**Background**

A maker of laser cutters needs a servo motor with a square flange. It turns a pulley that drives a gantry belt. The drive sits in the machine's cabinet, and two cables with plugs join it to the motor. All the axes are horizontal, so nothing has to hold the shaft when the power is off.

**Goals**

- 200 W from a three-phase 200 V drive: 0.64 N m continuously at 3,000 rpm, 2.2 N m at peak, and 5,000 rpm at reduced torque. The continuous rating holds on an aluminium machine plate in 40 °C air.
- At switch-on the motor reports its angle, to at least 20 bits a turn, and the number of turns made, even if the shaft was moved while the power was off. The cabinet supplies 5 V and a 3.6 V battery line.
- The shaft bears 245 N sideways at the middle of its key and 98 N of thrust either way. Each bearing has a rated life (L10) of 15,000 h under these loads at 3,000 rpm.
- IP65 with both plugs fitted.
- The motor's frame is earthed through the power plug.

**Constraints**

- 60,000 motors a year.
- Flange 60 mm square, four M4 socket-head screws on a 70 mm circle, driven from the motor's side. Pilot 50 h7, 3 mm high.
- Shaft 14 h6, standing 30 mm out of the flange face. Key 5 × 5 × 20, its middle 17.5 mm from that face.
- Power plug: four flat contacts, 0.5 × 2.2 mm at 3.4 mm pitch, earth first to mate; two M1.6 screws 24.6 mm apart.
- Encoder plug: seven contacts in two rows at 2 mm pitch; four M1.6 screws on 16.8 × 8.1 mm.
- Both sockets on one side, at most 15 mm past the flange's edge. The other sides stay within the flange's outline.
- At most 75 mm long behind the flange face, and at most 0.9 kg.

# The design

## What the belt and the flange demand

0.64 N m at 3,000 rpm (314 rad/s) is 201 W. Three things are hard: continuous torque without a fan, an absolute encoder inside 75 mm, and the belt's side load on a 14 mm shaft.

**1. Bearings that pass through the stator.** The first standard bore above the 14 mm shaft is 15 mm. A 6002 is 32 mm outside and slips through a 33 mm stator bore, so the finished rotor can go in from behind. A 6202, at 35 mm, can't. A 6000 carries the rear.

The bearings' middles are 45.3 mm apart, and the belt pulls 24.5 mm in front of the first.

- Front: 245 × 69.8 / 45.3 = 378 N. With a rating of 5.6 kN, (5,600/378)³ million turns give about 18,000 h at 3,000 rpm.
- Rear: 133 N sideways, and 98 N thrust plus 50 N preload. The equivalent load is about 310 N, which gives about 17,500 h at 4.55 kN.

The rear bearing is fixed and the front one slides against a wave washer. The encoder's gap then depends on the end shield, not on the length of the housing.

**2. A shaft set by its fits.** Bending at the front bearing is 245 N × 24.5 mm = 6.0 N m, or 18 MPa in 15 mm. Tripled for the sharp relief groove, that is 54 MPa; plain C45 bears about 250 MPa in fatigue. Its fits are ground; hardening of its seal track isn't in the model yet and must be added. At peak torque the key carries 2.2 N m / 7 mm = 314 N.

## Torque from a 55 mm stator

**3. Twelve slots, ten poles.** A 55 mm stator leaves about 2 mm of housing wall at the flats. With a 33 mm bore and a 22.4 mm stack, rated torque needs 0.64 N m / (2 × 19,200 mm³) = 17 kPa of shear in the gap, and peak torque 57 kPa.

Nine slots and six poles would also fit. Their cogging period is 20°, so two magnet rows half a period apart lose 3.4% of the torque (cos 15°). Twelve and ten have a period of 6°. A 3° step loses 0.9% (cos 7.5°).

**4. Separate teeth.** A one-piece ring must be wound through slot mouths 2 mm wide. Twelve separate teeth are wound in the open, then slide together by dovetails. Each carries 96 turns of 0.38 mm wire on PPS end insulators, with aramid paper along its sides. The ring is shrunk into the housing with 0.07 mm of interference and retaining compound. A dowel sets its angle.

**5. Potted coils.** I estimate 0.46 N m per ampere when hot, so rated torque takes 1.4 A. That is 1.4 / 0.113 = 12 A/mm², far too much for coils in still air. Four coils of 1.04 Ω make a phase; three phases lose 3 × 1.4² × 4.16 = 24 W cold and about 35 W with the copper at 130 °C. Epoxy joins the coil ends to the housing, and the heat leaves through the flange.

**6. Magnets under a thin sleeve.** Twenty N48SH arcs sit on a laminated core, thickest in the middle for a smooth field. A stainless sleeve 0.15 mm thick holds them and leaves a 0.5 mm air gap. At 5,000 rpm the magnets' 30 g load it to about 5 MPa. A brass ring at each end takes the balancing cuts.

## One casting from coil to machine

**7. Housing with its flange.** An extruded tube with a separate flange plate would put a joint in the heat's path and another to seal. One A380 die casting has neither. Channels in its corners clear the 7 mm heads of the M4 screws by about 0.75 mm, and by 0.2 mm at the fillet where they meet the flange. But a screw has 0.25 mm of play in its hole, so that fillet must shrink. The stator bore and bearing seat are cut first, and the pilot is then turned true to that bore.

**8. End shield.** This A380 casting centres the rear bearing in the stator's own bore. A lip and a screwed retainer clamp the bearing's outer ring.

## An encoder in 11 mm

**9. Bare disc and board.** Even a housed encoder only 20 mm deep would make the body about 78 mm long. I use a reflective glass disc on a turned hub, with a 23-bit read head 0.8 mm away on a board. The cover is 11.2 mm deep. The disc is centred on the running shaft to 2 µm; at the 11.5 mm track radius that is 36 seconds of arc.

A ring magnet and two latches are to count the turns on the battery. The latches, the controller, the regulators and the data transceiver aren't in the model yet and need places on the board.

## Current, earth and signals

**10. A connection board in place of wires.** Loose leads near the rotor would need tying and could chafe. A four-layer ring joins the 24 coil ends and the socket's four blades, and is potted with them.

Earth has two paths: an arm of the earth blade presses on the bare socket seat, and a stud on the ring is screwed to the shield. The stud is faced 0.03 mm proud, so that its screw doesn't pull on the solder.

**11. Encoder harness.** Seven thin wires run from the socket through the cover to a plug on the board. Their loop lets the cover lift 35 mm. No cable crosses the turning joint.

**12. Seals.** There is an O-ring on each shield spigot, a gasket under each socket, and a lip seal. The seal lies in the pilot and adds no length behind the flange.

## Making, at 60,000 a year

- **Housing, end shield:** die-cast with drafted outsides, machined at the fits, painted with the fits and earth contacts masked.
- **Laminations:** stamped, stacked and bonded in the die.
- **Insulators, spacer, cover, sockets:** injection moulded; cover and sockets over their metal inserts or contacts.
- **Shaft, hub:** turned; the shaft is also ground.
- **Retainer, balance rings, contacts:** stamped.
- **Magnet sleeve:** sawn from drawn tube.
- **Gaskets:** moulded in rubber.
- **Connection ring, encoder board:** printed circuit boards.
- **Bought:** bearings, O-rings, shaft seal, magnets, disc, read head, the harness's plug and header, screws.

## Assembly and service

1. Insulate and wind the teeth, join them, and shrink the hot housing over them.
2. Screw on the power socket, drop in the connection ring and solder its joints from the open rear.
3. Pot round a mandrel. Face the earth stud.
4. Build and balance the rotor. Press on the front bearing, then the shield with the rear bearing, by the inner rings.
5. Lay in the wave washer, insert rotor and shield together, and screw down.
6. Fit hub, disc, turn magnet, spacer and board.
7. Screw the encoder socket to the cover, plug in its harness, close the cover, and fit seal and key.

The encoder board and its socket can be reached by taking off the cover.

## Check against the brief

- **0.64 N m continuous, 200 W, 40 °C:** to be tested for temperature.
- **2.2 N m peak:** estimated at 5.2 A; to be tested.
- **5,000 rpm:** the voltage allows it; to be tested. Hot back EMF is 0.46/√3 × 524 = 139 V. Cold magnets give more; at about 6,500 rpm nothing is left of 200 V.
- **20 bits and turn count:** 20 bits met as resolution, with 23; the turn count isn't met until its latches and controller are added, and is then to be tested. The count is lost if the battery fails while the power is off.
- **Shaft loads, 15,000 h:** met by calculation, 17,500 h at the rear bearing. Grease life is to be tested.
- **IP65:** to be tested; the lip seal wears, and its change interval has to be set.
- **Earthing:** two paths; resistance to be tested.
- **Flange, pilot, key, plugs:** met: 60 mm square, holes on 70 mm, with the fillet at their screw heads still to shrink; pilot 50 h7, 3 mm high; key 5 × 5 × 20 at 17.5 mm; blades 0.5 × 2.2 at 3.4 mm, earth 0.6 mm ahead; pins at 2 mm; plug screws at 24.6 and 16.8 × 8.1 mm.
- **Shaft:** 14 h6 and 30 mm out, but 15 mm thick for its first 4 mm. The buyer must say whether the pulley clears that; if not, shaft and seal must change.
- **Length:** met, 67.5 mm of 75.
- **Sockets:** met, 12.2 mm of 15 past the flange, both on one side; the other sides stay within the flange's outline.
- **Mass:** met, under 900 g. The specification says 750 g, and my sum of the pieces is nearer 800 g; to be weighed.
- **60,000 a year:** not shown; times for winding 720,000 teeth and centring 60,000 discs, and the cost, have to be worked out.

The main trade-off is service. Potting buries the power socket's tails, so a broken power socket means a new motor. The M1.6 socket screws also bear only 0.04 N m on plastic and need a set driver.

design.py (build123d, millimetres) builds the pieces and their assembly, and ends with product, the parts list, where each made piece names the folder of its shop programs. Its other words: bodies: what moves as one, the first standing still; joins: how the copies of a body hold; joints: a tree, each at 0 in the pose drawn; cables: drawn only; order: each copy with the way it comes from, and how far; show: about six seconds of the product at work; stands: false if it is held, hung or bolted down; mounted: what a wall, door or bench holds; part_of: the larger machine; in_place: wound, tied or threaded where it sits; yearly: how many are made in a year; spec: the ratings, loads, sizes and flows of such a product; drives: what moves each axis; tools: tool points with their payload; tolerances: datums, sizes and fits that matter, by piece. Part 1 of 2:

FILE: design.py
"""Square-flange AC servo motor, 60 mm, 200 W, 200 V: 12 slots, 10 poles, absolute encoder, no brake."""
import functools
import math

from build123d import *


# ---- Heights, from the back of the encoder cover
COVER_H = 11.2
SHIELD_T = 4
SEAM_Z = COVER_H + SHIELD_T
FACE_Z = 67.5
DRAFT = 0.5  # of the outer faces

# ---- Flange and shaft end: the 60 mm servo flange, 4 x 4.5 on PCD 70, pilot 50 h7, shaft 14 h6 x 30
FLANGE, FLANGE_T, FLANGE_R, FLANGE_EDGE = 60, 6.5, 3.5, 0.6
BOLT_PCD, BOLT_HOLE, BOLT_CHAMFER = 70, 4.5, 0.4
PILOT_D, PILOT_H = 49.99, 3
PILOT_Z = FACE_Z + PILOT_H
PILOT_RECESS = (15, 22, 1.5)  # inner radius, outer radius, depth
UNDERCUT = (1, 0.2)  # DIN 509 E at the pilot's root, so that the flange lies flat: wide, deep
SHAFT_D, SHAFT_OUT = 13.99, 30
PULLEY_Z = PILOT_Z + 1  # a pulley stops on the shaft's shoulder, clear of pilot and seal
TIP_Z = FACE_Z + SHAFT_OUT
KEY_B, KEY_L, KEY_DEPTH, KEY_Z = 5, 20, 3, 85  # DIN 6885 A, on the far side
KEYWAY, KEYWAY_L = KEY_B - 0.03, KEY_L + 0.2  # P9
LEAD_IN = 0.4

# ---- Body outline: a square with a channel at each corner for the mounting bolt and its key
FLAT, RIB_R, CHANNEL_R, ROOT_R = 41, 1.8, 4, 0.6
REAR_SIZE, REAR_FLAT = 59.6, 40.5  # shield and cover
RIB_SCREW = (26.5, 17)  # each rib corner holds one screw: shield and cover take turns
DOWEL_D, DOWEL_PLAY = 2, 0.1  # ISO 2338 m6: driven into a reamed hole of the housing, loose in what it clocks
SHIELD_DOWEL, SHIELD_DOWEL_L, DOWEL_IN = (13, 27), 6, 3.5  # its place and length, and how far it goes in
DOWEL_DRILL, DOWEL_BORE = (1.8, 4.6), 4  # drilled across and deep; reamed deep

# ---- Stator
SLOTS, LAM_T, LAMS = 12, 0.35, 64
STACK = LAMS * LAM_T
STACK_Z = 27.8
STACK_TOP = STACK_Z + STACK
STATOR_D, SHRINK_FIT, STATOR_BORE = 55, 0.07, 33  # the fit loses 0.04 at 100 C
FIRST_TOOTH = -90  # a tooth faces the power socket
TOOTH_W, SHOE_X, YOKE_X, SHOE_ANGLE, SHOE_TIP = 4.6, 17.6, 24.2, 11.5, 0.65
TONGUE_R, TONGUE_AT, TONGUE_LEAD = 0.6, 26.3, 0.75  # its middle lies so many degrees past the joint, which undercuts it as a dovetail
PEG_D, PEG_X, PEG_L = 1.5, 25.2, 2
STATOR_DOWEL_Z, STATOR_DOWEL_L, DOWEL_TIP_R, BACK_GROOVE_R = 31.6, 4, 26.8, 26.65  # the dowel under the power socket runs in a tooth's back
LINER_T, LINER_LAP, LINER_LEG, FLAP_X, FLAP_PLAY = 0.2, 1.8, 2.3, 19.5, 0.05  # paper and lap make 2 mm from wire to core
CAP_EDGE, CAP_DRAFT = 0.6, 0.5
CAP_BACK = 26  # a flat back: the gate's vestige, 0.5 at most, passes the stator's dowel and the housing's bore
CAP_T = LINER_LAP + CAP_EDGE
CAP_INNER, CAP_OUTER = (0.8, 8.4, 4.6), (11.2, 4.4)  # thickness, width, height; width, height
PIN_D, PIN_L, PIN_AT, PIN_SEAT, PIN_HOLE = 0.6, 6, (25, 3.4), 1.5, 0.7
COIL_X, COIL_BUILD, WIRE_D, WRAP_H = (18, 23.8), (2.1, 3), 0.41, 1  # 96 turns of 0.38: six layers at the shoe, eight at the yoke
RESIN_Z = 19.1  # poured to this level, 1.2 over the pins' tips

# ---- Connection ring and earth stud
EARTH_R, EARTH_ANGLE, EARTH_SPOT = 20.5, -105, (6.5, 0.3)  # the bare spot face in the shield: across, deep
SPOT_Z = SEAM_Z - EARTH_SPOT[1]
STUD_D, STUD_ROOM, STUD_PROUD = 5, 6, 0.03  # the shield always lands on the stud, so that the earth screw never pulls on its solder
STUD_L, STUD_Z = STUD_ROOM + STUD_PROUD, SPOT_Z - STUD_PROUD
RING_D, RING_BORE, RING_T, RING_FLAT = 54.6, 34.6, 1, 26.8
RING_Z = SPOT_Z + STUD_ROOM
RING_HOLE, TAIL_HOLE = 0.8, 1  # for the winding pins; plated half holes in the flat for the blades' tails

# ---- Rotor
POLES, ROW_SKEW = 10, 3
CORE_D, CORE_BORE, CORE_RIB = 25.8, 16, (0.7, 0.6)
ROD_HOLE, ROD_PCD = 2, 21  # for the two rods of the press tool
MAGNET_T, MAGNET_EDGE, MAGNET_ANGLE, BOND = 2.85, 1.1, 32, 0.02
MAGNET_L = 11  # 0.2 shorter than its half of the core
SLEEVE_D, SLEEVE_T, SLEEVE_PLAY, BALANCE_T = 32, 0.15, 0.15, 2
SLEEVE_BORE = SLEEVE_D - 2 * SLEEVE_T
BALANCE_D = SLEEVE_BORE - SLEEVE_PLAY

# ---- Bearings and shaft seal: bore, outside, width, outside of the inner ring
FRONT_BEARING, FRONT_Z = (15, 32, 9, 20.4), 56  # 6002-2RS C3, slides against the wave washer
REAR_BEARING, REAR_Z = (10, 26, 8, 15.1), COVER_H  # 6000-2RS C3, fixed both ways
WAVE_OD, WAVE_ID, WAVE_T, WAVE_H = 31.6, 26.4, 0.35, 1.6  # 3 high when free: 50 N
WAVE_Z = FRONT_Z + FRONT_BEARING[2]
FRONT_SEAT, REAR_SEAT = FRONT_BEARING[1] + 0.01, REAR_BEARING[1] + 0.02  # G6 to slide; room for retaining compound
SEAT_POSITION = 0.02  # of each seat's axis, to the stator's bore or the shield's spigot
SEAL_D, SEAL_W, SEAL_STOP_D, SEAL_GRIP = 23, 3, 19, 0.15
TRACK_D = FRONT_BEARING[0] - 0.02  # under the seal's lip: the bearing slides over it
JOURNAL_FIT = 0.004  # k5 on 10 and on 15: it takes 1 to 14 microns of the bearings' C3 clearance
KNURL_FIT, CORE_BORE_BAND = 0.08, 0.055  # over the ground crests of the knurl under the core; how far the punched bores may run over
COLLAR_D, SHOULDER_D, TAIL_Z, RELIEF = 19, 13, 9.2, (1, 0.2)
END_TAP, TAIL_TAP = (5, 10, 13), (3, 7.5, 9.5)  # thread, its depth, drilled depth

# ---- Inside of the housing
RELIEF_D, FLOOR_Z, BOSS_D, CAST_DRAFT, CAST_R = 53.8, 65, 38.4, 2, 1.5
CAST_BORE = 52.6
SHIELD_TAP, SOCKET_TAP = (3, 7, 9), (1.6, 3.1, 3.7)
TIP_ROOM = (3, 1.2)  # across and deep, over the tips of the cover screws

# ---- End shield
SPIGOT_H, SPIGOT_PLAY, SPIGOT_BORE = 3.4, 0.01, 50  # h6 in the stator's H7 bore: it centres the rotor
COVER_PLAY, PLATE_DRAFT, BOSS_DRAFT = 0.35, 1.5, 5
O_RING = (52, 1.5)  # stretched 1.3% and squeezed 23%
GROOVE_D, GROOVE_W, GROOVE_FROM = 52.7, 1.9, 0.5
HUB_BOSS_D, LIP_D, LIP_T = 31.2, 22, 1.2
RETAINER_D, RETAINER_BORE, RETAINER_T, RETAINER_EAR, RETAINER_PCD, RETAINER_ANGLE = 30, 21, 1.5, 3.5, 35, 105

# ---- Encoder
HUB_D, HUB_FLANGE_D, HUB_FLANGE_T, HUB_FLOOR = 14, 19, 1.1, 1.8
DISC_D, DISC_BORE, DISC_T, DISC_Z, DISC_PLAY = 28, 14, 0.7, 8, 0.2  # the play lets the disc be centred on the running shaft
HUB_Z, HUB_BORE = 7, REAR_BEARING[0] + 0.03
TURN_MAGNET_D, TURN_MAGNET_T, LATCH_R = 17, 1, 11.5  # two latches on the board, a quarter turn apart, count its turns
BOARD_D, BOARD_BORE, BOARD_T, BOARD_Z, BOARD_PCD, BOARD_ANGLE, BOARD_HOLE = 50, 8, 1, 5, 40, 45, 2.4
DOT_D, DOT_T = 10, 0.1  # shuts the board's bore over the hub's screw
BOARD_TOP = BOARD_Z + BOARD_T
SPACER_BORE, SPACER_T, SPACER_POST, SPACER_WALL, SPACER_PLAY = 43, 1.6, 5, 1.2, 0.4
SPACER_FLAT = 24.2  # from the axis: the gate's vestige, 0.5 at most, stays clear of the shield's spigot
LOCATOR_D, LOCATOR_L, LOCATOR_POST, LOCATOR_PCD, LOCATOR_ANGLE = 1.5, 1.8, 3, 45, 15  # pegs into shield and board
LOCATOR_HOLE, LOCATOR_DEPTH = LOCATOR_D + 0.1, LOCATOR_L + 0.4
HEAD, HEAD_AT = (4, 5, 1.2), (-11.5, 0)
HEADER, HEADER_AT, HEADER_PITCH = (9, 5.35, 3.1), (-9.5, -6), 1  # Molex Pico-Clasp, 7 ways, 105 C, on the cover's side of the board
PLUG, PLUG_NOSE, PLUG_GRIP = (8, 2, 2.8), (7.8, 3, 1.9), 0.04  # what stands out, what goes in, and how tight
PLUG_AT = Vector(0, PLUG_NOSE[1] - HEADER[1] / 2, 0.5)
HARNESS_R, HARNESS_Z = 12.5, 4.65  # its slack loop; its height where it passes the board's edge

# ---- Encoder cover
BACK_STEP, BACK_EDGE, PAD_D, COVER_WALL = 2, 0.6, 47.4, 1.6
COVER_ROOM_D, COVER_SEAT_H, CORING_D = 53.2, 3.9, 3.6
SEAT_Z, SEAT_R = 5.8, 3.55  # under the cover screws
NOTCH_H, NOTCH_R = 2.2, 3  # over the shield screws
PEDESTAL, PEDESTAL_R, PEDESTAL_X, PEDESTAL_Y = (23, 13.5), 3, 16.6, -35
PEDESTAL_Z = PEDESTAL[1] / 2
MOUTH, PASSAGE = (10.2, 5.4, 3.8), (11.6, 20.2, 4.2, 8)  # they pass the harness with its plug: width, height, depth; x and z, from and to
PASSAGE_WALL, SOFT_EDGE = 1, 0.2
INSERT_D, INSERT_L = 2.6, 3
INSERT_WAIST, INSERT_FOOT = (2.2, 1), (2.8, 0.8)  # across and long; the foot is a hexagon

# ---- Power socket: across, along the motor, height
POWER_Z, POWER_Y = 26.6, -29.3
POWER_BASE, POWER_R = (29.5, 19.4, 3.7), 3
POWER_SCREWS, SCREW_RECESS, RECESS_R = (24.6, 14.8), 1.2, 2.4
POWER_SHROUD, POWER_SHROUD_R, POWER_MOUTH = (16.9, 12.8, 4.4), 2.2, (14.8, 10.9, 1.2)
BLADE_BAY, BLADE_BAY_Y = (13.5, 3.8), -2.75
BRAKE_BAY, BRAKE_BAY_AT, GUIDE_SLOT, GUIDE_PITCH = (4, 4.2), (3.35, 2.8), (1, 3.8, 3), 6.7
BAY_STEP, BAY_STEP_Y, BAY_LEAD, PLUG_SEAT = (11.4, 1.2, 0.4), 0.6, 0.25, (0.5, 0.15)  # the plug's seal lies in a shallow seat round the shroud
SOCKET_FLOOR, SOCKET_DRAFT = 2.4, 1
BLADE_T, BLADE_W, BLADE_TIP, BLADE_PITCH, BLADE_Y = 0.5, 2.2, 6, 3.4, -3
BLADE_TAIL, TAIL_W, TAIL_SET = 2.85, 2, 1.6  # set back to the connection ring's level
ANCHOR, EARTH_LEAD, EARTH_ARM = (0.7, 1.7, 0.5), 0.6, 5.5  # the anchor's from, to and reach
WINDOW, WINDOW_Z, SEAT_PLAY = (16, 8.4, 2.2), 23.7, 0.15  # in the housing
POWER_GASKET, GASKET_D, GASKET_GROOVE = (18.2, 15.7, 2), 1.5, (1.9, 1.15)

# ---- Encoder socket
SIGNAL_BASE, SIGNAL_R = (21.5, 12.5, 3.2), 2.6
PLUG_HOLES, PLUG_HOLE_D = (16.8, 8.1), 2.1
SIGNAL_SCREWS, SIGNAL_NOTCH = 18.1, (14.4, 3.6)
SIGNAL_SHROUD, SIGNAL_SHROUD_R, SIGNAL_MOUTH, SIGNAL_KEY = (10.2, 7.6, 4), 1.2, (8.6, 5.2), 1.2
CONTACT_T, CONTACT_W, CONTACT_TIP, CONTACT_TAIL, CONTACT_PITCH = 0.4, 0.6, 6.4, 1.2, 2
SIGNAL_GASKET = (12, 8.6, 1.8)

# ---- Fasteners
PITCH = {1.6: 0.35, 2: 0.4, 2.5: 0.45, 3: 0.5, 5: 0.8}
CLEAR = {1.6: 1.8, 2: 2.4, 2.5: 2.9, 3: 3.4}  # clearance holes
PAN_HEAD = {1.6: (3.2, 1.3), 2: (4, 1.6), 2.5: (5, 2.1), 3: (5.6, 2.4)}  # ISO 7045
LOW_HEAD, BUTTON_HEAD = (5.5, 2), (5.7, 1.65)  # M3: DIN 7984, ISO 7380
COVER_THREAD, LOCK_WASHER = 2.5, (5.1, 0.6, 2.6)  # DIN 127 B: outside, thickness, bore
SHIELD_SCREW_L = 10

# ---- Patterns
LOW = (Align.CENTER, Align.CENTER, Align.MIN)
HIGH = (Align.CENTER, Align.CENTER, Align.MAX)


def polar(r, angle):
    return r * math.cos(math.radians(angle)), r * math.sin(math.radians(angle))


def circle_of(pcd, count, start):
    return [polar(pcd / 2, start + 360 / count * k) for k in range(count)]


def quartered(x, y):
    return [(x, y), (-y, x), (-x, -y), (y, -x)]


def corners(w, h):
    return [(i * w / 2, j * h / 2) for i in (-1, 1) for j in (-1, 1)]


def lean(height, angle):
    return height * math.tan(math.radians(angle))


BOLTS = circle_of(BOLT_PCD, 4, 45)
SHIELD_SCREWS = quartered(-RIB_SCREW[0], -RIB_SCREW[1])
COVER_SCREWS = quartered(-RIB_SCREW[1], -RIB_SCREW[0])
RETAINER_SCREWS = circle_of(RETAINER_PCD, 3, RETAINER_ANGLE)
BOARD_SCREWS = circle_of(BOARD_PCD, 3, BOARD_ANGLE)
LOCATORS = circle_of(LOCATOR_PCD, 2, LOCATOR_ANGLE)
ROD_HOLES = circle_of(ROD_PCD, 2, ROW_SKEW / 2)  # with one half turned over, they line up at the skew
EARTH_SCREW = polar(EARTH_R, EARTH_ANGLE)
TEETH = [FIRST_TOOTH + 360 / SLOTS * k for k in range(SLOTS)]
PINS = [polar(math.hypot(*PIN_AT), a + side * math.degrees(math.atan2(PIN_AT[1], PIN_AT[0]))) for a in TEETH for side in (-1, 1)]
BLADES = [(k - 1.5) * BLADE_PITCH for k in range(4)]  # earth, U, V, W
TAIL_HOLES = [(x, -RING_FLAT) for x in BLADES]
STATOR_DOWEL = (0, STATOR_DOWEL_Z - POWER_Z)  # on the power socket's seat
CONTACTS = [((k - 3) * CONTACT_PITCH / 2, CONTACT_PITCH / 2 * (1 if k % 2 else -1)) for k in range(7)]
POWER_INSERTS = [(side * POWER_SCREWS[0] / 2, 0) for side in (-1, 1)]
SIGNAL_FIXINGS = [(side * SIGNAL_SCREWS / 2, 0) for side in (-1, 1)]
PEDESTAL_INSERTS = SIGNAL_FIXINGS + corners(*PLUG_HOLES)
POWER_PLANE = Plane(origin=(0, POWER_Y, POWER_Z), x_dir=(1, 0, 0), z_dir=(0, -1, 0))
SIGNAL_PLANE = Plane(origin=(PEDESTAL_X, PEDESTAL_Y, PEDESTAL_Z), x_dir=(1, 0, 0), z_dir=(0, -1, 0))


# ---------------------------------------------------------------- shared sketches and features
def outline(size, flat, z):
    """The body's section: four flats between four corner channels."""
    with BuildSketch(Plane.XY.offset(z)) as section:
        Rectangle(size, flat)
        Rectangle(flat, size)
        fillet([v for v in section.vertices() if max(abs(v.X), abs(v.Y)) < size / 2 - 1], CHANNEL_R)
        fillet([v for v in section.vertices() if abs(abs(v.X) + abs(v.Y) - (size + flat) / 2) < 0.01], RIB_R)
    return section.sketch


def half_section(points):
    """Radius and height of a turned shape."""
    with BuildSketch(Plane.XZ) as section:
        with BuildLine():
            Polyline(*points, close=True)
        make_face()
    return section.sketch


def tapped(tap):
    """A blind thread with its drilled run-out and point, going down from z = 0."""
    d, depth, drilled = tap
    core = (d - PITCH[d]) / 2
    with BuildPart() as hole:
        revolve(half_section([(0, 0), (d / 2, 0), (d / 2, -depth), (core, -depth), (core, -drilled), (0, -drilled - lean(core, 20))]), Axis.Z)
    return hole.part


def corner_pockets(screws, r, z):
    """Room for a screw's head, open to the flat and to the channel."""
    with BuildSketch(Plane.XY.offset(z)) as pockets:
        for x, y in screws:
            with Locations((x + math.copysign(r, x), y + math.copysign(r, y))):
                RectangleRounded(4 * r, 4 * r, r)
    return pockets.sketch


def band(path, width):
    """A closed band of that width along a rounded rectangle."""
    w, h, r = path
    with BuildSketch() as ring:
        RectangleRounded(w + width, h + width, r + width / 2)
        RectangleRounded(w - width, h - width, r - width / 2, mode=Mode.SUBTRACT)
    return ring.sketch


# ---------------------------------------------------------------- housing, shield, cover
@functools.cache
def housing_skin():
    """Flange and finless body, drafted from the flange's front edge."""
    top, under = FACE_Z - FLANGE_EDGE, FACE_Z - FLANGE_T
    with BuildPart() as skin:
        with Locations((0, 0, under)):
            Box(2 * FLANGE, 2 * FLANGE, FLANGE_T - FLANGE_EDGE, align=LOW)
        extrude(outline(FLANGE, FLAT, top), amount=SEAM_Z - top, taper=DRAFT)
        fillet([e for e in skin.edges().filter_by_position(Axis.Z, under - 0.01, under + 0.01) if e.length < FLANGE], ROOT_R)
        with BuildSketch(Plane.XY.offset(top)) as flange:
            RectangleRounded(FLANGE, FLANGE, FLANGE_R)
        extrude(amount=SEAM_Z - top - 1, taper=DRAFT, mode=Mode.INTERSECT)
        extrude(flange.sketch, amount=FLANGE_EDGE, taper=35)
    return skin.part


def pilot_recess():
    inner, outer, depth = PILOT_RECESS
    return half_section([(inner - depth, PILOT_Z + depth), (inner + depth, PILOT_Z - depth), (outer - depth, PILOT_Z - depth), (outer + depth, PILOT_Z + depth)])


def front_room():
    """The cast hollow between the wall and the bearing boss."""
    slope = lean(FLOOR_Z - FRONT_Z, CAST_DRAFT)
    with BuildSketch(Plane.XZ) as room:
        Polygon((BOSS_D / 2, FRONT_Z), (CAST_BORE / 2, FRONT_Z), (CAST_BORE / 2 - slope, FLOOR_Z), (BOSS_D / 2 + slope, FLOOR_Z), align=None)
        fillet(room.vertices().group_by(Axis.Y)[-1], CAST_R)
    return room.sketch


def pilot_profile():
    """Radius and height from the pilot's face down to its undercut root."""
    r, c, (wide, deep) = PILOT_D / 2, LEAD_IN, UNDERCUT
    return [(r - c, PILOT_Z), (r, PILOT_Z - c), (r, FACE_Z + wide), (r - deep, FACE_Z + wide / 2), (r - deep, FACE_Z)]


def make_housing():
    bore, seat, seal, c, dowel = STATOR_D / 2, FRONT_SEAT / 2, SEAL_D / 2, LEAD_IN, DOWEL_D / 2
    with BuildPart() as housing:
        add(housing_skin())
        revolve(half_section([(0, FACE_Z), (0, PILOT_Z), *pilot_profile()]), Axis.Z)
        revolve(pilot_recess(), Axis.Z, mode=Mode.SUBTRACT)
        # stator bore with its shoulder, relief for the coil ends, bearing seat, seal seat
        revolve(half_section([
            (0, SEAM_Z), (bore + c, SEAM_Z), (bore, SEAM_Z + 1.5 * c), (bore, STACK_TOP), (RELIEF_D / 2, STACK_TOP), (RELIEF_D / 2, FRONT_Z),
            (seat + c, FRONT_Z), (seat, FRONT_Z + c), (seat, WAVE_Z + WAVE_H), (SEAL_STOP_D / 2, WAVE_Z + WAVE_H), (SEAL_STOP_D / 2, PILOT_Z - SEAL_W),
            (seal, PILOT_Z - SEAL_W), (seal, PILOT_Z - 1.5 * c), (seal + c, PILOT_Z), (0, PILOT_Z)]), Axis.Z, mode=Mode.SUBTRACT)
        revolve(front_room(), Axis.Z, mode=Mode.SUBTRACT)
        with Locations(Plane.XY.offset(FACE_Z - FLANGE_T).rotated((180, 0, 0))):
            with Locations(*BOLTS):
                CounterSinkHole(BOLT_HOLE / 2, BOLT_HOLE / 2 + BOLT_CHAMFER, FLANGE_T + 1, 90)
        with Locations(*[Location((x, y, SEAM_Z), (180, 0, 0)) for x, y in SHIELD_SCREWS]):
            add(tapped(SHIELD_TAP), mode=Mode.SUBTRACT)
        with Locations(*[(x, y, SEAM_Z) for x, y in COVER_SCREWS]):
            Cylinder(TIP_ROOM[0] / 2, TIP_ROOM[1], align=LOW, mode=Mode.SUBTRACT)
        with Locations((*SHIELD_DOWEL, SEAM_Z)):
            Cylinder(dowel, DOWEL_BORE, align=LOW, mode=Mode.SUBTRACT)
            Cylinder(DOWEL_DRILL[0] / 2, DOWEL_DRILL[1], align=LOW, mode=Mode.SUBTRACT)
        # the power socket's seat stays bare for the earth contact
        with BuildSketch(POWER_PLANE):
            RectangleRounded(POWER_BASE[0] + 2 * SEAT_PLAY, POWER_BASE[1] + 2 * SEAT_PLAY, POWER_R + SEAT_PLAY)
        extrude(amount=1, mode=Mode.SUBTRACT)
        with BuildSketch(POWER_PLANE):
            with Locations((0, WINDOW_Z - POWER_Z)):
                RectangleRounded(*WINDOW)
            with Locations(STATOR_DOWEL):
                Circle(dowel)
        extrude(amount=-5, mode=Mode.SUBTRACT)
        with Locations(*[POWER_PLANE.location * Pos(*p) for p in corners(*POWER_SCREWS)]):
            add(tapped(SOCKET_TAP), mode=Mode.SUBTRACT)
    return housing.part


def spigot(d, root, way):
    """Outside of a spigot with its O-ring groove, from its root to its tip."""
    r, floor, c = d / 2, GROOVE_D / 2, 0.3
    steps = [(r, 0), (r, GROOVE_FROM), (floor, GROOVE_FROM), (floor, GROOVE_FROM + GROOVE_W), (r, GROOVE_FROM + GROOVE_W), (r, SPIGOT_H - c), (r - c, SPIGOT_H)]
    return [(x, root + way * h) for x, h in steps]


@functools.cache
def shield_body():
    """Plate, front spigot and bearing boss."""
    inner, top = SPIGOT_BORE / 2, REAR_Z + REAR_BEARING[2] + LIP_T
    with BuildPart() as body:
        extrude(outline(REAR_SIZE, REAR_FLAT, SEAM_Z), amount=-SHIELD_T, taper=PLATE_DRAFT)
        revolve(half_section([*spigot(STATOR_D - SPIGOT_PLAY, SEAM_Z, 1), (inner + lean(SPIGOT_H, BOSS_DRAFT), SEAM_Z + SPIGOT_H), (inner, SEAM_Z)]), Axis.Z)
        revolve(half_section([(0, SEAM_Z), (HUB_BOSS_D / 2 + lean(top - SEAM_Z, BOSS_DRAFT), SEAM_Z), (HUB_BOSS_D / 2, top), (0, top)]), Axis.Z)
        fillet([e for e in body.edges().filter_by(GeomType.CIRCLE).filter_by_position(Axis.Z, SEAM_Z - 0.01, SEAM_Z + 0.01) if HUB_BOSS_D / 2 < e.radius < inner + 0.1], 0.8)
    return body.part


def make_end_shield():
    seat, depth, inner = REAR_SEAT / 2, REAR_Z + REAR_BEARING[2], SPIGOT_BORE / 2
    top, c = depth + LIP_T, LEAD_IN
    with BuildPart() as shield:
        add(shield_body())
        revolve(half_section([*spigot(STATOR_D - COVER_PLAY, COVER_H, -1), (inner + c, COVER_H - SPIGOT_H), (inner, COVER_H - SPIGOT_H + c), (inner, COVER_H)]), Axis.Z)
        revolve(half_section([(0, REAR_Z), (seat + c, REAR_Z), (seat, REAR_Z + c), (seat, depth), (LIP_D / 2, depth), (LIP_D / 2, top), (0, top)]), Axis.Z, mode=Mode.SUBTRACT)
        with Locations(*SHIELD_SCREWS, EARTH_SCREW):
            Hole(CLEAR[3] / 2)
        with Locations(*COVER_SCREWS):
            Hole(COVER_THREAD / 2)
        with Locations((*EARTH_SCREW, SPOT_Z)):
            Cylinder(EARTH_SPOT[0] / 2, 1, align=LOW, mode=Mode.SUBTRACT)
        with Locations(SHIELD_DOWEL):
            Hole((DOWEL_D + DOWEL_PLAY) / 2)
        with Locations(*[(x, y, COVER_H) for x, y in LOCATORS]):
            Cylinder(LOCATOR_HOLE / 2, LOCATOR_DEPTH, align=LOW, mode=Mode.SUBTRACT)
        with Locations(*RETAINER_SCREWS, *BOARD_SCREWS):
            Hole(2 / 2)
    return shield.part


def pedestal_back():
    """y and z of the pedestal's back: it goes on in the plane of the flat, and clears the shield above the rim."""
    front = -REAR_SIZE / 2
    return [(front + lean(COVER_H + SHIELD_T, DRAFT), -SHIELD_T), (front, COVER_H), (front - 0.2, COVER_H), (front - 0.2, SEAM_Z)]


@functools.cache
def cover_skin():
    """The cover's outside: body, raised back, screw seats and the socket's pedestal."""
    front = -REAR_SIZE / 2
    with BuildPart() as skin:
        extrude(outline(REAR_SIZE, REAR_FLAT, COVER_H), amount=BACK_STEP - COVER_H, taper=DRAFT)
        fillet(skin.edges().group_by(Axis.Z)[0], BACK_EDGE)
        with BuildPart():
            with BuildSketch(Plane.XY.offset(COVER_H)) as pad:
                Circle(PAD_D / 2)
                left = SEAT_R - RIB_SCREW[1] - 0.3
                with Locations((left, front)):
                    Rectangle(REAR_FLAT / 2 - left, -front, align=(Align.MIN, Align.MIN))
                fillet([v for v in pad.vertices() if front + 1 < v.Y < -1], 2)
            back = extrude(amount=-COVER_H, taper=DRAFT)
            fillet(back.edges().group_by(Axis.Z)[0], BACK_EDGE)
        extrude(corner_pockets(COVER_SCREWS, SEAT_R, SEAT_Z), amount=-SEAT_Z - 1, taper=-DRAFT, mode=Mode.SUBTRACT)
        with BuildSketch(Plane.XY.offset(COVER_H)):  # the wall of the harness's passage, behind the pedestal
            with Locations((PASSAGE[1] + PASSAGE_WALL, front)):
                Rectangle(4, (REAR_SIZE - REAR_FLAT) / 2, align=(Align.MAX, Align.MIN))
        extrude(amount=PASSAGE[2] - PASSAGE_WALL - COVER_H, taper=DRAFT)
        with BuildPart():
            with BuildSketch(SIGNAL_PLANE.offset(PEDESTAL_Y - front - 0.5)):
                RectangleRounded(*PEDESTAL, PEDESTAL_R)
            pedestal = extrude(amount=front + 0.5 - PEDESTAL_Y, taper=DRAFT)
            fillet(pedestal.edges().group_by(Axis.Y)[0], SOFT_EDGE)
            with BuildSketch(Plane.YZ):
                Polygon((0, -SHIELD_T), *pedestal_back(), (0, SEAM_Z), align=None)
            extrude(amount=FLANGE, mode=Mode.SUBTRACT)
    return skin.part


def harness_way():
    """The mouth under the encoder socket and the passage on into the cover."""
    x0, x1, z0, z1 = PASSAGE
    with BuildPart() as way:
        with BuildSketch(SIGNAL_PLANE):
            RectangleRounded(MOUTH[0], MOUTH[1], 0.6)
        extrude(amount=-MOUTH[2], taper=DRAFT)
        with BuildSketch(SIGNAL_PLANE.offset(-MOUTH[2])):
            with Locations(((x0 + x1) / 2 - PEDESTAL_X, (z0 + z1) / 2 - PEDESTAL_Z)):
                RectangleRounded(x1 - x0, z1 - z0, 0.6)
        extrude(amount=-15, taper=DRAFT)
    return way.part


def cover_room():
    """The inside: stepped floor, wall, and the seat of the O-ring with its lead-in."""
    r, wall, step, seat = STATOR_D / 2, COVER_ROOM_D / 2, PAD_D / 2 - 1.2, COVER_H - COVER_SEAT_H
    return half_section([(0, COVER_WALL), (step, COVER_WALL), (step + 0.3, COVER_WALL + BACK_STEP), (wall - 0.6, COVER_WALL + BACK_STEP), (wall - 0.1, COVER_WALL + BACK_STEP + 0.5),
                         (wall, seat), (r - 0.02, seat), (r + 0.01, COVER_H - 0.7), (r + 0.4, COVER_H), (0, COVER_H)])


def cover_inserts():
    return [SIGNAL_PLANE.location * Pos(*p) * make_insert() for p in PEDESTAL_INSERTS]


@functools.cache
def make_encoder_cover():
    with BuildPart() as cover:
        add(cover_skin())
        revolve(cover_room(), Axis.Z, mode=Mode.SUBTRACT)
        with BuildPart(mode=Mode.SUBTRACT):
            extrude(corner_pockets(SHIELD_SCREWS, NOTCH_R, COVER_H - NOTCH_H), amount=NOTCH_H, taper=-1)
            with Locations((PEDESTAL_X, -REAR_SIZE / 2, 0)):
                Box(PEDESTAL[0] + 2, 10, 2 * SEAM_Z, align=(Align.CENTER, Align.MAX, Align.CENTER), mode=Mode.SUBTRACT)
        with BuildSketch(Plane.XY.offset(COVER_H - NOTCH_H)):
            with Locations(*[(x, y) for x, y in SHIELD_SCREWS if y > -RIB_SCREW[0]]):
                Circle(CORING_D / 2)
        extrude(amount=BACK_STEP + COVER_WALL + NOTCH_H - COVER_H, taper=1, mode=Mode.SUBTRACT)
        with BuildSketch(Plane.XY.offset(SEAT_Z)):
            with Locations(*COVER_SCREWS):
                Circle(CLEAR[COVER_THREAD] / 2)
        extrude(amount=COVER_H - SEAT_Z, taper=-1, mode=Mode.SUBTRACT)
        add(harness_way(), mode=Mode.SUBTRACT)
        with Locations(*[SIGNAL_PLANE.location * Pos(*p) for p in PEDESTAL_INSERTS]):
            Cylinder(1.6 / 2, INSERT_L + 1, align=HIGH, mode=Mode.SUBTRACT)
            Cylinder(INSERT_WAIST[0] / 2, INSERT_L, align=HIGH, mode=Mode.SUBTRACT)
        add(cover_inserts(), mode=Mode.SUBTRACT)
    return cover.part


# ---------------------------------------------------------------- stator
def tooth_section():
    """One tooth with its twelfth of the yoke: a dovetail tongue on one side, its groove on the other, and a groove in the back for the dowel."""
    half, r, y = 180 / SLOTS, (STATOR_D + SHRINK_FIT) / 2, TOOTH_W / 2
    tip, back, joint = polar(STATOR_BORE / 2, SHOE_ANGLE), polar(STATOR_BORE / 2 + SHOE_TIP, SHOE_ANGLE), (YOKE_X, lean(YOKE_X, half))
    with BuildSketch() as section:
        with BuildLine():
            for s in (1, -1):
                Polyline(*[(a, s * b) for a, b in (tip, back, (SHOE_X, y), (YOKE_X, y), joint, polar(r, half))])
            CenterArc((0, 0), r, -half, 2 * half)
            CenterArc((0, 0), STATOR_BORE / 2, -SHOE_ANGLE, 2 * SHOE_ANGLE)
        make_face()
        with Locations(polar(TONGUE_AT, TONGUE_LEAD + half)):
            Circle(TONGUE_R - 0.02)
        with Locations(polar(TONGUE_AT, TONGUE_LEAD - half)):
            Circle(TONGUE_R, mode=Mode.SUBTRACT)
        with Locations((BACK_GROOVE_R, 0)):
            RectangleRounded(2, DOWEL_D + DOWEL_PLAY, 0.2, align=(Align.MIN, Align.CENTER), mode=Mode.SUBTRACT)
        with Locations((PEG_X, 0)):
            Circle(PEG_D / 2, mode=Mode.SUBTRACT)
    return section.sketch


def make_stator_lamination():
    with BuildPart() as lamination:
        extrude(tooth_section(), amount=LAM_T, dir=(0, 0, 1))
    return lamination.part


def make_slot_liner():
    """Paper creased to a channel along one side of the tooth. It laps over both end caps, and its flap is folded over the wound coil."""
    y, t = TOOTH_W / 2, LINER_T
    fold, tip = (lean(x, 180 / SLOTS) - FLAP_PLAY for x in (YOKE_X, FLAP_X))
    with BuildPart() as liner:
        with BuildSketch() as section:
            Polygon((SHOE_X, y), (YOKE_X, y), (YOKE_X, fold), (FLAP_X, tip), (FLAP_X, tip - t), (YOKE_X - t, fold - t - lean(t, 180 / SLOTS)),
                    (YOKE_X - t, y + t), (SHOE_X + t, y + t), (SHOE_X + t, y + LINER_LEG), (SHOE_X, y + LINER_LEG), align=None)
            fillet(section.vertices().filter_by_position(Axis.Y, y + t - 0.01, y + t + 0.01), t)
            fillet(section.vertices().filter_by_position(Axis.Y, y - 0.01, y + 0.01), 2 * t)
        extrude(amount=STACK / 2 + LINER_LAP, both=True)
    return liner.part


@functools.cache
def make_tooth_insulator():
    """End cap of a tooth. Its saddle and flanges go on flush with the slot's walls, so that the liner lies on them; a peg, and holes for the winding pins."""
    with BuildPart() as cap:
        with Locations(((SHOE_X + YOKE_X) / 2, 0, 0)):
            Box(YOKE_X - SHOE_X + 1, TOOTH_W, CAP_T, align=LOW)
        fillet(cap.edges().filter_by(Axis.X).group_by(Axis.Z)[-1], CAP_EDGE)
        with BuildSketch():
            with Locations((SHOE_X - CAP_INNER[0] / 2, 0)):
                Rectangle(*CAP_INNER[:2])
        extrude(amount=CAP_INNER[2], taper=CAP_DRAFT)
        with BuildSketch():
            with Locations((YOKE_X, 0)):
                Rectangle(CAP_BACK - YOKE_X, CAP_OUTER[0], align=(Align.MIN, Align.CENTER))
        extrude(amount=CAP_OUTER[1], taper=CAP_DRAFT)
        with Locations((PEG_X, 0, 0)):
            Cone(PEG_D / 2 - 0.11, PEG_D / 2 - 0.05, PEG_L, align=HIGH)
        with Locations(*[(PIN_AT[0], side * PIN_AT[1], PIN_SEAT) for side in (-1, 1)]):
            Cylinder(PIN_HOLE / 2, CAP_OUTER[1], align=LOW, mode=Mode.SUBTRACT)
    return cap.part


def coil_body(x0, x1):
    """The winding's outside; z = 0 is the middle of the stack."""
    y = TOOTH_W / 2 + LINER_T
    with BuildPart() as body:
        for x, build in zip((x0, x1), COIL_BUILD):
            with BuildSketch(Plane.YZ.offset(x)):
                RectangleRounded(2 * (y + build), STACK + 2 * (CAP_T + build), CAP_EDGE + build)
        loft(ruled=True)
        # both wire ends are wrapped round the pins
        with Locations(*[(PIN_AT[0], side * PIN_AT[1], -STACK / 2 - CAP_OUTER[1]) for side in (-1, 1)]):
            Cylinder(PIN_D / 2 + WIRE_D, WRAP_H, align=HIGH)
            with Locations(Location((0, 0, -0.3), (0, -90, 0))):
                Cylinder(WIRE_D / 2, PIN_AT[0] - COIL_X[1] + 0.3, align=LOW)
    return body.part


def make_coil():
    # the 96 turns are drawn as one body
    with BuildPart() as coil:
        add(coil_body(*COIL_X))
        with BuildSketch(Plane.YZ):
            RectangleRounded(TOOTH_W + 2 * LINER_T, STACK + 2 * CAP_T, CAP_EDGE)
        extrude(amount=YOKE_X, mode=Mode.SUBTRACT)
        with Locations(*[(PIN_AT[0], side * PIN_AT[1]) for side in (-1, 1)]):
            Hole(PIN_D / 2)
    return coil.part


def make_winding_pin():
    with BuildPart() as pin:
        Cylinder(PIN_D / 2, PIN_L, align=LOW)
        chamfer(pin.edges().filter_by(GeomType.CIRCLE), 0.15)
    return pin.part


def resin_sector():
    """One tooth's share: round both coil ends, out to the housing's wall and floor, and through the slots."""
    half, bore, middle = 180 / SLOTS, STATOR_BORE / 2, STACK_Z + STACK / 2
    with BuildPart() as sector:
        for r, z0, z1 in ((STATOR_D / 2, RESIN_Z, STACK_Z), (RELIEF_D / 2, STACK_TOP, FRONT_Z)):
            revolve(half_section([(bore, z0), (r, z0), (r, z1), (bore, z1)]).rotate(Axis.Z, -half), Axis.Z, 2 * half)
        revolve(front_room().rotate(Axis.Z, -half), Axis.Z, 2 * half)
        with BuildSketch(Plane.XY.offset(STACK_Z)):  # the slots' mouths are drawn empty
            Polygon(*[(x, side * lean(x, half)) for x, side in ((SHOE_X, -1), (YOKE_X, -1), (YOKE_X, 1), (SHOE_X, 1))], align=None)
        extrude(amount=STACK)
        with Locations((0, 0, middle), Location((0, 0, middle), (180, 0, 0))):
            add(make_slot_liner(), mode=Mode.SUBTRACT)
            with Locations((0, 0, STACK / 2)):
                add(make_tooth_insulator(), mode=Mode.SUBTRACT)
        with Locations((0, 0, middle)):
            add(coil_body(SHOE_X - 0.1, YOKE_X + 0.1), mode=Mode.SUBTRACT)
        with Locations(*[(PIN_AT[0], side * PIN_AT[1], STACK_Z - PIN_SEAT) for side in (-1, 1)]):
            Cylinder(PIN_HOLE / 2, PIN_L, align=HIGH, mode=Mode.SUBTRACT)
    return sector.part.solids().sort_by(SortBy.VOLUME)[-1]


def make_stator_resin():
    """Epoxy, cast in the housing round a mandrel. It buries every live joint, and leads the coil ends' heat to the flange."""
    with BuildPart() as resin:
        with BuildSketch(POWER_PLANE):  # the window fills up to the socket
            with Locations((0, WINDOW_Z - POWER_Z)):
                RectangleRounded(*WINDOW)
        extrude(amount=-5)
        Cylinder(STATOR_D / 2, STACK_Z, align=LOW, mode=Mode.SUBTRACT)
        split(bisect_by=Plane.XY.offset(STACK_Z), keep=Keep.BOTTOM)
        with PolarLocations(0, SLOTS, FIRST_TOOTH):
            add(resin_sector())
        with Locations((0, 0, RING_Z)):
            add(make_connection_ring(), mode=Mode.SUBTRACT)
        with Locations((*EARTH_SCREW, STUD_Z)):
            Cylinder(STUD_D / 2, STUD_L, align=LOW, mode=Mode.SUBTRACT)
        with Locations(POWER_PLANE):
            add(power_contacts(), mode=Mode.SUBTRACT)
    return resin.part


def make_connection_ring():
    with BuildPart() as ring:
        with BuildSketch():
            Circle(RING_D / 2)
            with Locations((0, -RING_FLAT)):
                Rectangle(RING_D, 2, align=(Align.CENTER, Align.MAX), mode=Mode.SUBTRACT)
            Circle(RING_BORE / 2, mode=Mode.SUBTRACT)
            with Locations(*PINS):
                Circle(RING_HOLE / 2, mode=Mode.SUBTRACT)
            with Locations(*TAIL_HOLES):
                Circle(TAIL_HOLE / 2, mode=Mode.SUBTRACT)
        extrude(amount=RING_T)
    return ring.part


def make_earth_stud():
    """As it is faced to height in the potted housing."""
    return plain_ring(STUD_D, 3, STUD_L)


# ---------------------------------------------------------------- rotor
def shaft_fits():
    """The ground diameters: rear journal, core seat, front journal and shaft end."""
    return REAR_BEARING[0] + JOURNAL_FIT, CORE_BORE + KNURL_FIT, FRONT_BEARING[0] + JOURNAL_FIT, SHAFT_D


def shaft_profile(stock=0):
    """Radius and height from the tail to the tip; stock is left on the ground diameters."""
    rear, knurl, front, end, track = (d / 2 + stock for d in (*shaft_fits(), TRACK_D))
    c, shoulder, seat, collar = LEAD_IN, REAR_Z + REAR_BEARING[2], STACK_Z - BALANCE_T - 1, STACK_TOP + BALANCE_T
    return [(rear - c, TAIL_Z), (rear, TAIL_Z + c), (rear, shoulder), (SHOULDER_D / 2, shoulder), (SHOULDER_D / 2, seat), (knurl - c, seat), (knurl, seat + 1), (knurl, collar),
            (COLLAR_D / 2, collar), (COLLAR_D / 2, FRONT_Z), (front, FRONT_Z), (front, WAVE_Z), (track, WAVE_Z + 1), (track, PULLEY_Z - 0.3), (track - 0.1, PULLEY_Z),
            (end, PULLEY_Z), (end, TIP_Z - 0.5), (end - 0.5, TIP_Z)]


def shaft_reliefs():
    """Floor radius and lower edge of the groove at each ground shoulder."""
    wide, deep = RELIEF
    return [(d / 2 - deep, z) for d, z in zip(shaft_fits(), (REAR_Z + REAR_BEARING[2] - wide, STACK_TOP + BALANCE_T - wide, FRONT_Z, PULLEY_Z))]


def make_shaft():
    # the straight knurl under the core is drawn plain, at its ground crests
    with BuildPart() as shaft:
        revolve(half_section([(0, TAIL_Z), *shaft_profile(), (0, TIP_Z)]), Axis.Z)
        for r, z in shaft_reliefs():
            revolve(half_section([(r, z), (COLLAR_D, z), (COLLAR_D, z + RELIEF[0]), (r, z + RELIEF[0])]), Axis.Z, mode=Mode.SUBTRACT)
        with BuildSketch(Plane.XZ.offset(KEY_DEPTH - SHAFT_D / 2)):
            with Locations((0, KEY_Z)):
                SlotOverall(KEYWAY_L, KEYWAY, rotation=90)
        extrude(amount=-KEY_B, mode=Mode.SUBTRACT)
        with Locations((0, 0, TIP_Z)):
            add(tapped(END_TAP), mode=Mode.SUBTRACT)
            Cone(END_TAP[0] / 2, END_TAP[0] / 2 + 0.3, 0.3, align=HIGH, mode=Mode.SUBTRACT)
        with Locations(Location((0, 0, TAIL_Z), (180, 0, 0))):
            add(tapped(TAIL_TAP), mode=Mode.SUBTRACT)
            Cone(TAIL_TAP[0] / 2, TAIL_TAP[0] / 2 + 0.3, 0.3, align=HIGH, mode=Mode.SUBTRACT)
    return shaft.part


def make_key():
    with BuildPart() as key:
        with BuildSketch():
            SlotOverall(KEY_L, KEY_B)
        extrude(amount=KEY_B)
        chamfer(key.faces().sort_by(Axis.Z)[0].edges() + key.faces().sort_by(Axis.Z)[-1].edges(), 0.3)
    return key.part


def make_rotor_lamination():
    with BuildPart() as lamination:
        with BuildSketch():
            Circle(CORE_D / 2)
            with PolarLocations(CORE_D / 2, POLES, 180 / POLES):  # ribs set the magnets' pitch
                Rectangle(2 * CORE_RIB[1], CORE_RIB[0])
            Circle(CORE_BORE / 2, mode=Mode.SUBTRACT)
            with Locations(*ROD_HOLES):
                Circle(ROD_HOLE / 2, mode=Mode.SUBTRACT)
        extrude(amount=LAM_T)
    return lamination.part


def make_magnet():
    """An arc that is thickest in the middle, for a sine-shaped field."""
    r, half = CORE_D / 2 + BOND, MAGNET_ANGLE / 2
    with BuildPart() as magnet:
        with BuildSketch():
            with BuildLine():
                CenterArc((0, 0), r, -half, MAGNET_ANGLE)
                ThreePointArc(polar(r + MAGNET_EDGE, -half), (r + MAGNET_T, 0), polar(r + MAGNET_EDGE, half))
                for side in (-half, half):
                    Line(polar(r, side), polar(r + MAGNET_EDGE, side))
            make_face()
        extrude(amount=MAGNET_L)
    return magnet.part


def plain_ring(d, bore, height):
    with BuildPart() as ring:
        Cylinder(d / 2, height, align=LOW)
        Hole(bore / 2)
    return ring.part


def make_magnet_sleeve():
    return plain_ring(SLEEVE_D, SLEEVE_BORE, STACK + 2 * BALANCE_T)


def make_balance_ring():
    # without the balancing cuts, which differ from rotor to rotor
    return plain_ring(BALANCE_D, CORE_BORE, BALANCE_T)


# ---------------------------------------------------------------- bearings and seals
def ball_track(bearing):
    """Radius of the pitch circle and of a ball."""
    return (bearing[0] + bearing[1]) / 4, (bearing[1] - bearing[0]) / 7


def make_inner_ring(bearing):
    pitch, ball = ball_track(bearing)
    with BuildPart() as ring:
        add(plain_ring(bearing[3], bearing[0], bearing[2]))
        with Locations((0, 0, bearing[2] / 2)):
            Torus(pitch, ball + 0.02, mode=Mode.SUBTRACT)
    return ring.part


def make_outer_ring(bearing):
    # seals, cage and balls are drawn in one with it, the balls as a ring
    with BuildPart() as ring:
        add(plain_ring(bearing[1], bearing[3] + 0.6, bearing[2]))
        chamfer(ring.edges().filter_by(GeomType.CIRCLE).group_by(SortBy.RADIUS)[-1], 0.3)
        with Locations((0, 0, bearing[2] / 2)):
            Torus(*ball_track(bearing))
    return ring.part


def make_wave_washer():
    wave, turns = (WAVE_H - WAVE_T) / 2, range(0, 360, 10)
    rims = [Edge.make_spline([(*polar(d / 2, a), wave + polar(wave, 3 * a)[0]) for a in turns], periodic=True) for d in (WAVE_ID, WAVE_OD)]
    with BuildPart() as washer:
        extrude(Face.make_surface_from_curves(*rims), amount=WAVE_T, dir=(0, 0, 1))
    return washer.part


def make_shaft_seal():
    """Its closed back lies on z = 0, toward the bearing; the lip faces out, so that water and gear oil press it on."""
    r, outer, w = FRONT_BEARING[0] / 2, SEAL_D / 2, SEAL_W
    with BuildPart() as seal:
        revolve(half_section([(r + 0.9, 0), (outer - 0.3, 0), (outer, 0.4), (outer, w - 0.4), (outer - 0.3, w), (outer - 1.2, w), (outer - 1.2, 1.2),
                              (r + 1.6, 1.2), (r + 1.3, 2), (r + 1.6, w - 0.4), (r + 0.7, w - 0.4), (r - SEAL_GRIP, w - 1.1), (r + 0.8, 1.2)]), Axis.Z)
    return seal.part


def make_o_ring():
    with BuildPart() as ring:
        Torus((O_RING[0] + O_RING[1]) / 2, O_RING[1] / 2)
    return ring.part


def make_bearing_retainer():
    with BuildPart() as retainer:
        with BuildSketch() as plate:
            Circle(RETAINER_D / 2)
            with PolarLocations(RETAINER_PCD / 2 - RETAINER_EAR, 3, RETAINER_ANGLE):
                SlotCenterToCenter(2 * RETAINER_EAR, 2 * RETAINER_EAR)
            fillet([v for v in plate.vertices() if abs(math.hypot(v.X, v.Y) - RETAINER_D / 2) < 0.01 and min(math.dist((v.X, v.Y), p) for p in RETAINER_SCREWS) < 2 * RETAINER_EAR], 1.5)
            Circle(RETAINER_BORE / 2, mode=Mode.SUBTRACT)
            with Locations(*RETAINER_SCREWS):
                Circle(CLEAR[2] / 2, mode=Mode.SUBTRACT)
        extrude(amount=RETAINER_T)
    return retainer.part


# ---------------------------------------------------------------- encoder
def hub_profile():
    """Outside of the hub, from the screw's seat to the face that clamps the bearing."""
    pilot, under, c = (DISC_BORE - DISC_PLAY) / 2, DISC_Z + DISC_T, 0.3
    return [(pilot - c, HUB_Z), (pilot, HUB_Z + c), (pilot, under), (HUB_FLANGE_D / 2, under), (HUB_FLANGE_D / 2, under + HUB_FLANGE_T),
            (HUB_D / 2, under + HUB_FLANGE_T), (HUB_D / 2, REAR_Z)]

def make_encoder_hub():
    bore, floor, c = HUB_BORE / 2, HUB_Z + HUB_FLOOR, 0.3
    with BuildPart() as hub:
        revolve(half_section([(CLEAR[3] / 2, HUB_Z), *hub_profile(), (bore + c, REAR_Z), (bore, REAR_Z - c), (bore, floor), (CLEAR[3] / 2, floor)]), Axis.Z)
    return hub.part


def make_code_disc():
    return plain_ring(DISC_D, DISC_BORE, DISC_T)


def make_turn_magnet():
    return plain_ring(TURN_MAGNET_D, DISC_BORE, TURN_MAGNET_T)


def spacer_outline(inset, plane):
    """A circle with a flat for the gate."""
    with BuildSketch(plane) as section:
        Circle((SPIGOT_BORE - SPACER_PLAY) / 2 - inset)
        with Locations((inset - SPACER_FLAT, 0)):
            Rectangle(2, SPIGOT_BORE, align=(Align.MAX, Align.CENTER), mode=Mode.SUBTRACT)
    return section.sketch


@functools.cache
def make_board_spacer():
    """A ring in the shield's spigot, three posts, two pegs that set the board to the shield, and a wall against dust and stray light. z = 0 lies on the shield."""
    height = COVER_H - BOARD_TOP
    with BuildPart() as spacer:
        extrude(spacer_outline(0, Plane.XY.rotated((180, 0, 0))), amount=height, taper=1)
        extrude(spacer_outline(SPACER_WALL - lean(height - SPACER_T, 1), Plane.XY.offset(-height)), amount=height - SPACER_T, taper=1, mode=Mode.SUBTRACT)
        Cone(SPACER_BORE / 2 + lean(height, 1), SPACER_BORE / 2, height, align=HIGH, mode=Mode.SUBTRACT)
        with Locations(*BOARD_SCREWS):
            Cone(SPACER_POST / 2 - lean(height, 1), SPACER_POST / 2, height, align=HIGH)
            Cone(BOARD_HOLE / 2 + lean(height, 1), BOARD_HOLE / 2, height, align=HIGH, mode=Mode.SUBTRACT)
        with Locations(*LOCATORS):
            Cone(LOCATOR_POST / 2 - lean(height, 1), LOCATOR_POST / 2, height, align=HIGH)
            Cylinder(LOCATOR_D / 2, LOCATOR_L, align=LOW)
            Cylinder(LOCATOR_D / 2, height + BOARD_T, align=HIGH)
        ends = spacer.edges().group_by(Axis.Z)
        chamfer(ends[0] + ends[-1], 0.3)
        with Locations(EARTH_SCREW):  # room for the earth screw's head
            Cone(PAN_HEAD[3][0] / 2 + 0.25, PAN_HEAD[3][0] / 2 + 0.2, SPACER_T + 1, align=HIGH, mode=Mode.SUBTRACT)
    return spacer.part


def make_encoder_board():
    with BuildPart() as board:
        add(plain_ring(BOARD_D, BOARD_BORE, BOARD_T))
        with Locations(*BOARD_SCREWS):
            Hole(BOARD_HOLE / 2)
        with Locations(*LOCATORS):
            Hole(LOCATOR_HOLE / 2)
    return board.part


def make_dust_dot():
    with BuildPart() as dot:
        Cylinder(DOT_D / 2, DOT_T, align=HIGH)
    return dot.part


def make_read_head():
    """Light source and receiver array in one package, each under its window."""
    with BuildPart() as head:
        Box(*HEAD, align=LOW)
        with Locations((0, -1.4, HEAD[2])):
            Cylinder(0.5, 0.1, align=HIGH, mode=Mode.SUBTRACT)
        with Locations((0, 0.9, HEAD[2])):
            Box(3, 2.2, 0.1, align=HIGH, mode=Mode.SUBTRACT)
    return head.part


def plug_shape(grip):
    """Its nose ends at y = 0 and lies on z = 0; the rib keys it."""
    with BuildPart() as plug:
        Box(PLUG_NOSE[0] + grip, PLUG_NOSE[1], PLUG_NOSE[2] + grip, align=(Align.CENTER, Align.MAX, Align.MIN))
        Box(2, PLUG_NOSE[1], PLUG_NOSE[2] + 0.2, align=(Align.CENTER, Align.MAX, Align.MIN))
        with Locations((0, -PLUG_NOSE[1], PLUG_NOSE[2] / 2)):
            Box(*PLUG, align=(Align.CENTER, Align.MAX, Align.CENTER))
    return plug.part


def make_plug():
    return plug_shape(0)


def make_header():
    with BuildPart() as header:
        Box(*HEADER, align=LOW)
        with Locations(PLUG_AT):
            add(plug_shape(-PLUG_GRIP), mode=Mode.SUBTRACT)
    return header.part


# ---------------------------------------------------------------- sockets; z = 0 is the face that seals
def contact_outline(width, tip, tail):
    """Half of a flat contact: pointed tip, anchor in the plastic, solder tail."""
    w, (z0, z1, reach) = width / 2, ANCHOR
    reach = min(reach, w)
    return [(w, -tail), (w, z0), (w + reach, z0), (w + reach, z1), (w, z1), (w, tip - 0.4), (w - min(0.4, w / 3), tip)]


def flat_contact(points, t):
    with BuildPart() as contact:
        with BuildSketch():
            Polygon(*points, align=None)
        extrude(amount=t)
    return contact.part


def both_sides(half):
    return half + [(-x, y) for x, y in reversed(half)]


def blade_outline(tip):
    """A blade whose tail is set back toward the connection ring."""
    blade, (z0, z1, _) = both_sides(contact_outline(BLADE_W, tip, BLADE_TAIL)), ANCHOR
    front, rear = TAIL_W / 2 - TAIL_SET, -TAIL_W / 2 - TAIL_SET
    return [(front, -BLADE_TAIL), (front, z0), *blade[2:-4], (rear, z1), (rear, -BLADE_TAIL)]


def make_power_blade():
    return flat_contact(blade_outline(BLADE_TIP), BLADE_T)


def make_earth_blade():
    """It mates first; its arm ends in a point that the socket's screws press on the bare housing."""
    blade, (z0, z1, _) = blade_outline(BLADE_TIP + EARTH_LEAD), ANCHOR
    arm = [(EARTH_ARM - 1.2, z0), (EARTH_ARM - 0.5, -0.04), (EARTH_ARM + 0.5, -0.04), (EARTH_ARM + 0.8, z0), (EARTH_ARM + 0.8, z1)]
    return flat_contact(blade[:2] + arm + blade[4:], BLADE_T)


def make_signal_pin():
    return flat_contact(both_sides(contact_outline(CONTACT_W, CONTACT_TIP, CONTACT_TAIL)), CONTACT_T)


def upright(x, y, t):
    """Where a flat contact stands in its socket."""
    return Plane.YZ.location * Pos(y, 0, x - t / 2)


@functools.cache
def power_socket_body():
    w, h, t = POWER_BASE
    top = t + POWER_SHROUD[2]
    deck = top - POWER_MOUTH[2]
    with BuildPart() as socket:
        with BuildSketch():
            RectangleRounded(w, h, POWER_R)
        extrude(amount=t, taper=SOCKET_DRAFT)
        fillet(socket.edges().group_by(Axis.Z)[-1], SOFT_EDGE)
        extrude(corner_pockets(corners(*POWER_SCREWS), RECESS_R, t - SCREW_RECESS), amount=SCREW_RECESS, taper=-SOCKET_DRAFT, mode=Mode.SUBTRACT)
        with BuildSketch(Plane.XY.offset(t)):
            RectangleRounded(*POWER_SHROUD[:2], POWER_SHROUD_R)
            offset(amount=PLUG_SEAT[0])
        extrude(amount=-PLUG_SEAT[1], mode=Mode.SUBTRACT)
        with BuildSketch(Plane.XY.offset(t - PLUG_SEAT[1])):
            RectangleRounded(*POWER_SHROUD[:2], POWER_SHROUD_R)
        extrude(amount=POWER_SHROUD[2] + PLUG_SEAT[1], taper=SOCKET_DRAFT)
        with BuildSketch(Plane.XY.offset(top)):
            RectangleRounded(*POWER_MOUTH[:2], 1.2)
        extrude(amount=deck - top, taper=SOCKET_DRAFT, mode=Mode.SUBTRACT)
        fillet(socket.edges().group_by(Axis.Z)[-1], 0.25)
        with BuildSketch(Plane.XY.offset(deck)):
            with Locations((0, BLADE_BAY_Y)):
                RectangleRounded(*BLADE_BAY, 0.7)
            with Locations(BRAKE_BAY_AT, (-BRAKE_BAY_AT[0], BRAKE_BAY_AT[1])):  # empty without a brake
                RectangleRounded(*BRAKE_BAY, 0.3)
        extrude(amount=SOCKET_FLOOR - deck, taper=SOCKET_DRAFT, mode=Mode.SUBTRACT)
        bays = socket.faces().filter_by(Axis.Z).filter_by_position(Axis.Z, deck - 0.01, deck + 0.01)[0].inner_wires()
        chamfer([e for bay in bays for e in bay.edges()], BAY_LEAD)
        with Locations((0, BAY_STEP_Y, deck)):
            Box(*BAY_STEP, align=HIGH, mode=Mode.SUBTRACT)
        with BuildSketch(Plane.XY.offset(deck)):
            with Locations(*[(k * GUIDE_PITCH, BRAKE_BAY_AT[1]) for k in (-1, 0, 1)]):
                RectangleRounded(*GUIDE_SLOT[:2], 0.4)
        extrude(amount=-GUIDE_SLOT[2], taper=DRAFT, mode=Mode.SUBTRACT)
        extrude(band(POWER_GASKET, GASKET_GROOVE[0]), amount=GASKET_GROOVE[1], mode=Mode.SUBTRACT)
        with Locations(*corners(*POWER_SCREWS)):
            Hole(CLEAR[1.6] / 2)
        with Locations(*[(x, y, t) for x, y in POWER_INSERTS]):
            CounterBoreHole(1.6 / 2, INSERT_WAIST[0] / 2, INSERT_L)
        with Locations(STATOR_DOWEL):  # the stator's dowel stands out of the seat, and keys the socket too
            Cylinder(DOWEL_D / 2 + DOWEL_PLAY, DOWEL_TIP_R + STATOR_DOWEL_L + POWER_Y + 0.2, align=LOW, mode=Mode.SUBTRACT)
    return socket.part


def power_contacts():
    return [upright(x, BLADE_Y, BLADE_T) * (make_power_blade() if k else make_earth_blade()) for k, x in enumerate(BLADES)]


def power_inserts():
    return [Pos(x, y, POWER_BASE[2]) * make_insert() for x, y in POWER_INSERTS]


def make_power_socket():
    with BuildPart() as socket:
        add(power_socket_body())
        add(power_contacts() + power_inserts(), mode=Mode.SUBTRACT)
    return socket.part


@functools.cache
def encoder_socket_body():
    w, h, t = SIGNAL_BASE
    top, (x, y) = t + SIGNAL_SHROUD[2], (SIGNAL_MOUTH[0] / 2, SIGNAL_MOUTH[1] / 2)
    with BuildPart() as socket:
        with BuildSketch():
            RectangleRounded(w, h, SIGNAL_R)
        extrude(amount=t, taper=SOCKET_DRAFT)
        fillet(socket.edges().group_by(Axis.Z)[-1], SOFT_EDGE)
        with BuildSketch(Plane.XY.offset(t)):
            with GridLocations(SIGNAL_NOTCH[0] + 5, 0, 2, 1):
                Rectangle(5, SIGNAL_NOTCH[1])
        extrude(amount=-SCREW_RECESS, taper=SOCKET_DRAFT, mode=Mode.SUBTRACT)
        with BuildSketch(Plane.XY.offset(t)):
            RectangleRounded(*SIGNAL_SHROUD[:2], SIGNAL_SHROUD_R)
        extrude(amount=SIGNAL_SHROUD[2], taper=DRAFT)
        fillet(socket.edges().group_by(Axis.Z)[-1], 0.3)
        with BuildSketch(Plane.XY.offset(top)) as mouth:  # one cut corner keys the plug
            Polygon((-x, -y), (x, -y), (x, y - SIGNAL_KEY), (x - SIGNAL_KEY, y), (-x, y), align=None)
            fillet(mouth.vertices(), 0.4)
        extrude(amount=SOCKET_FLOOR - top, taper=DRAFT, mode=Mode.SUBTRACT)
        chamfer(socket.faces().sort_by(Axis.Z)[-1].inner_wires()[0].edges(), BAY_LEAD)
        extrude(band(SIGNAL_GASKET, GASKET_GROOVE[0]), amount=GASKET_GROOVE[1], mode=Mode.SUBTRACT)
        with Locations(*corners(*PLUG_HOLES)):
            Hole(PLUG_HOLE_D / 2)
        with Locations(*SIGNAL_FIXINGS):
            Hole(CLEAR[1.6] / 2)
    return socket.part


def signal_contacts():
    return [upright(x, y, CONTACT_T) * make_signal_pin() for x, y in CONTACTS]


def make_encoder_socket():
    with BuildPart() as socket:
        add(encoder_socket_body())
        add(signal_contacts(), mode=Mode.SUBTRACT)
    return socket.part
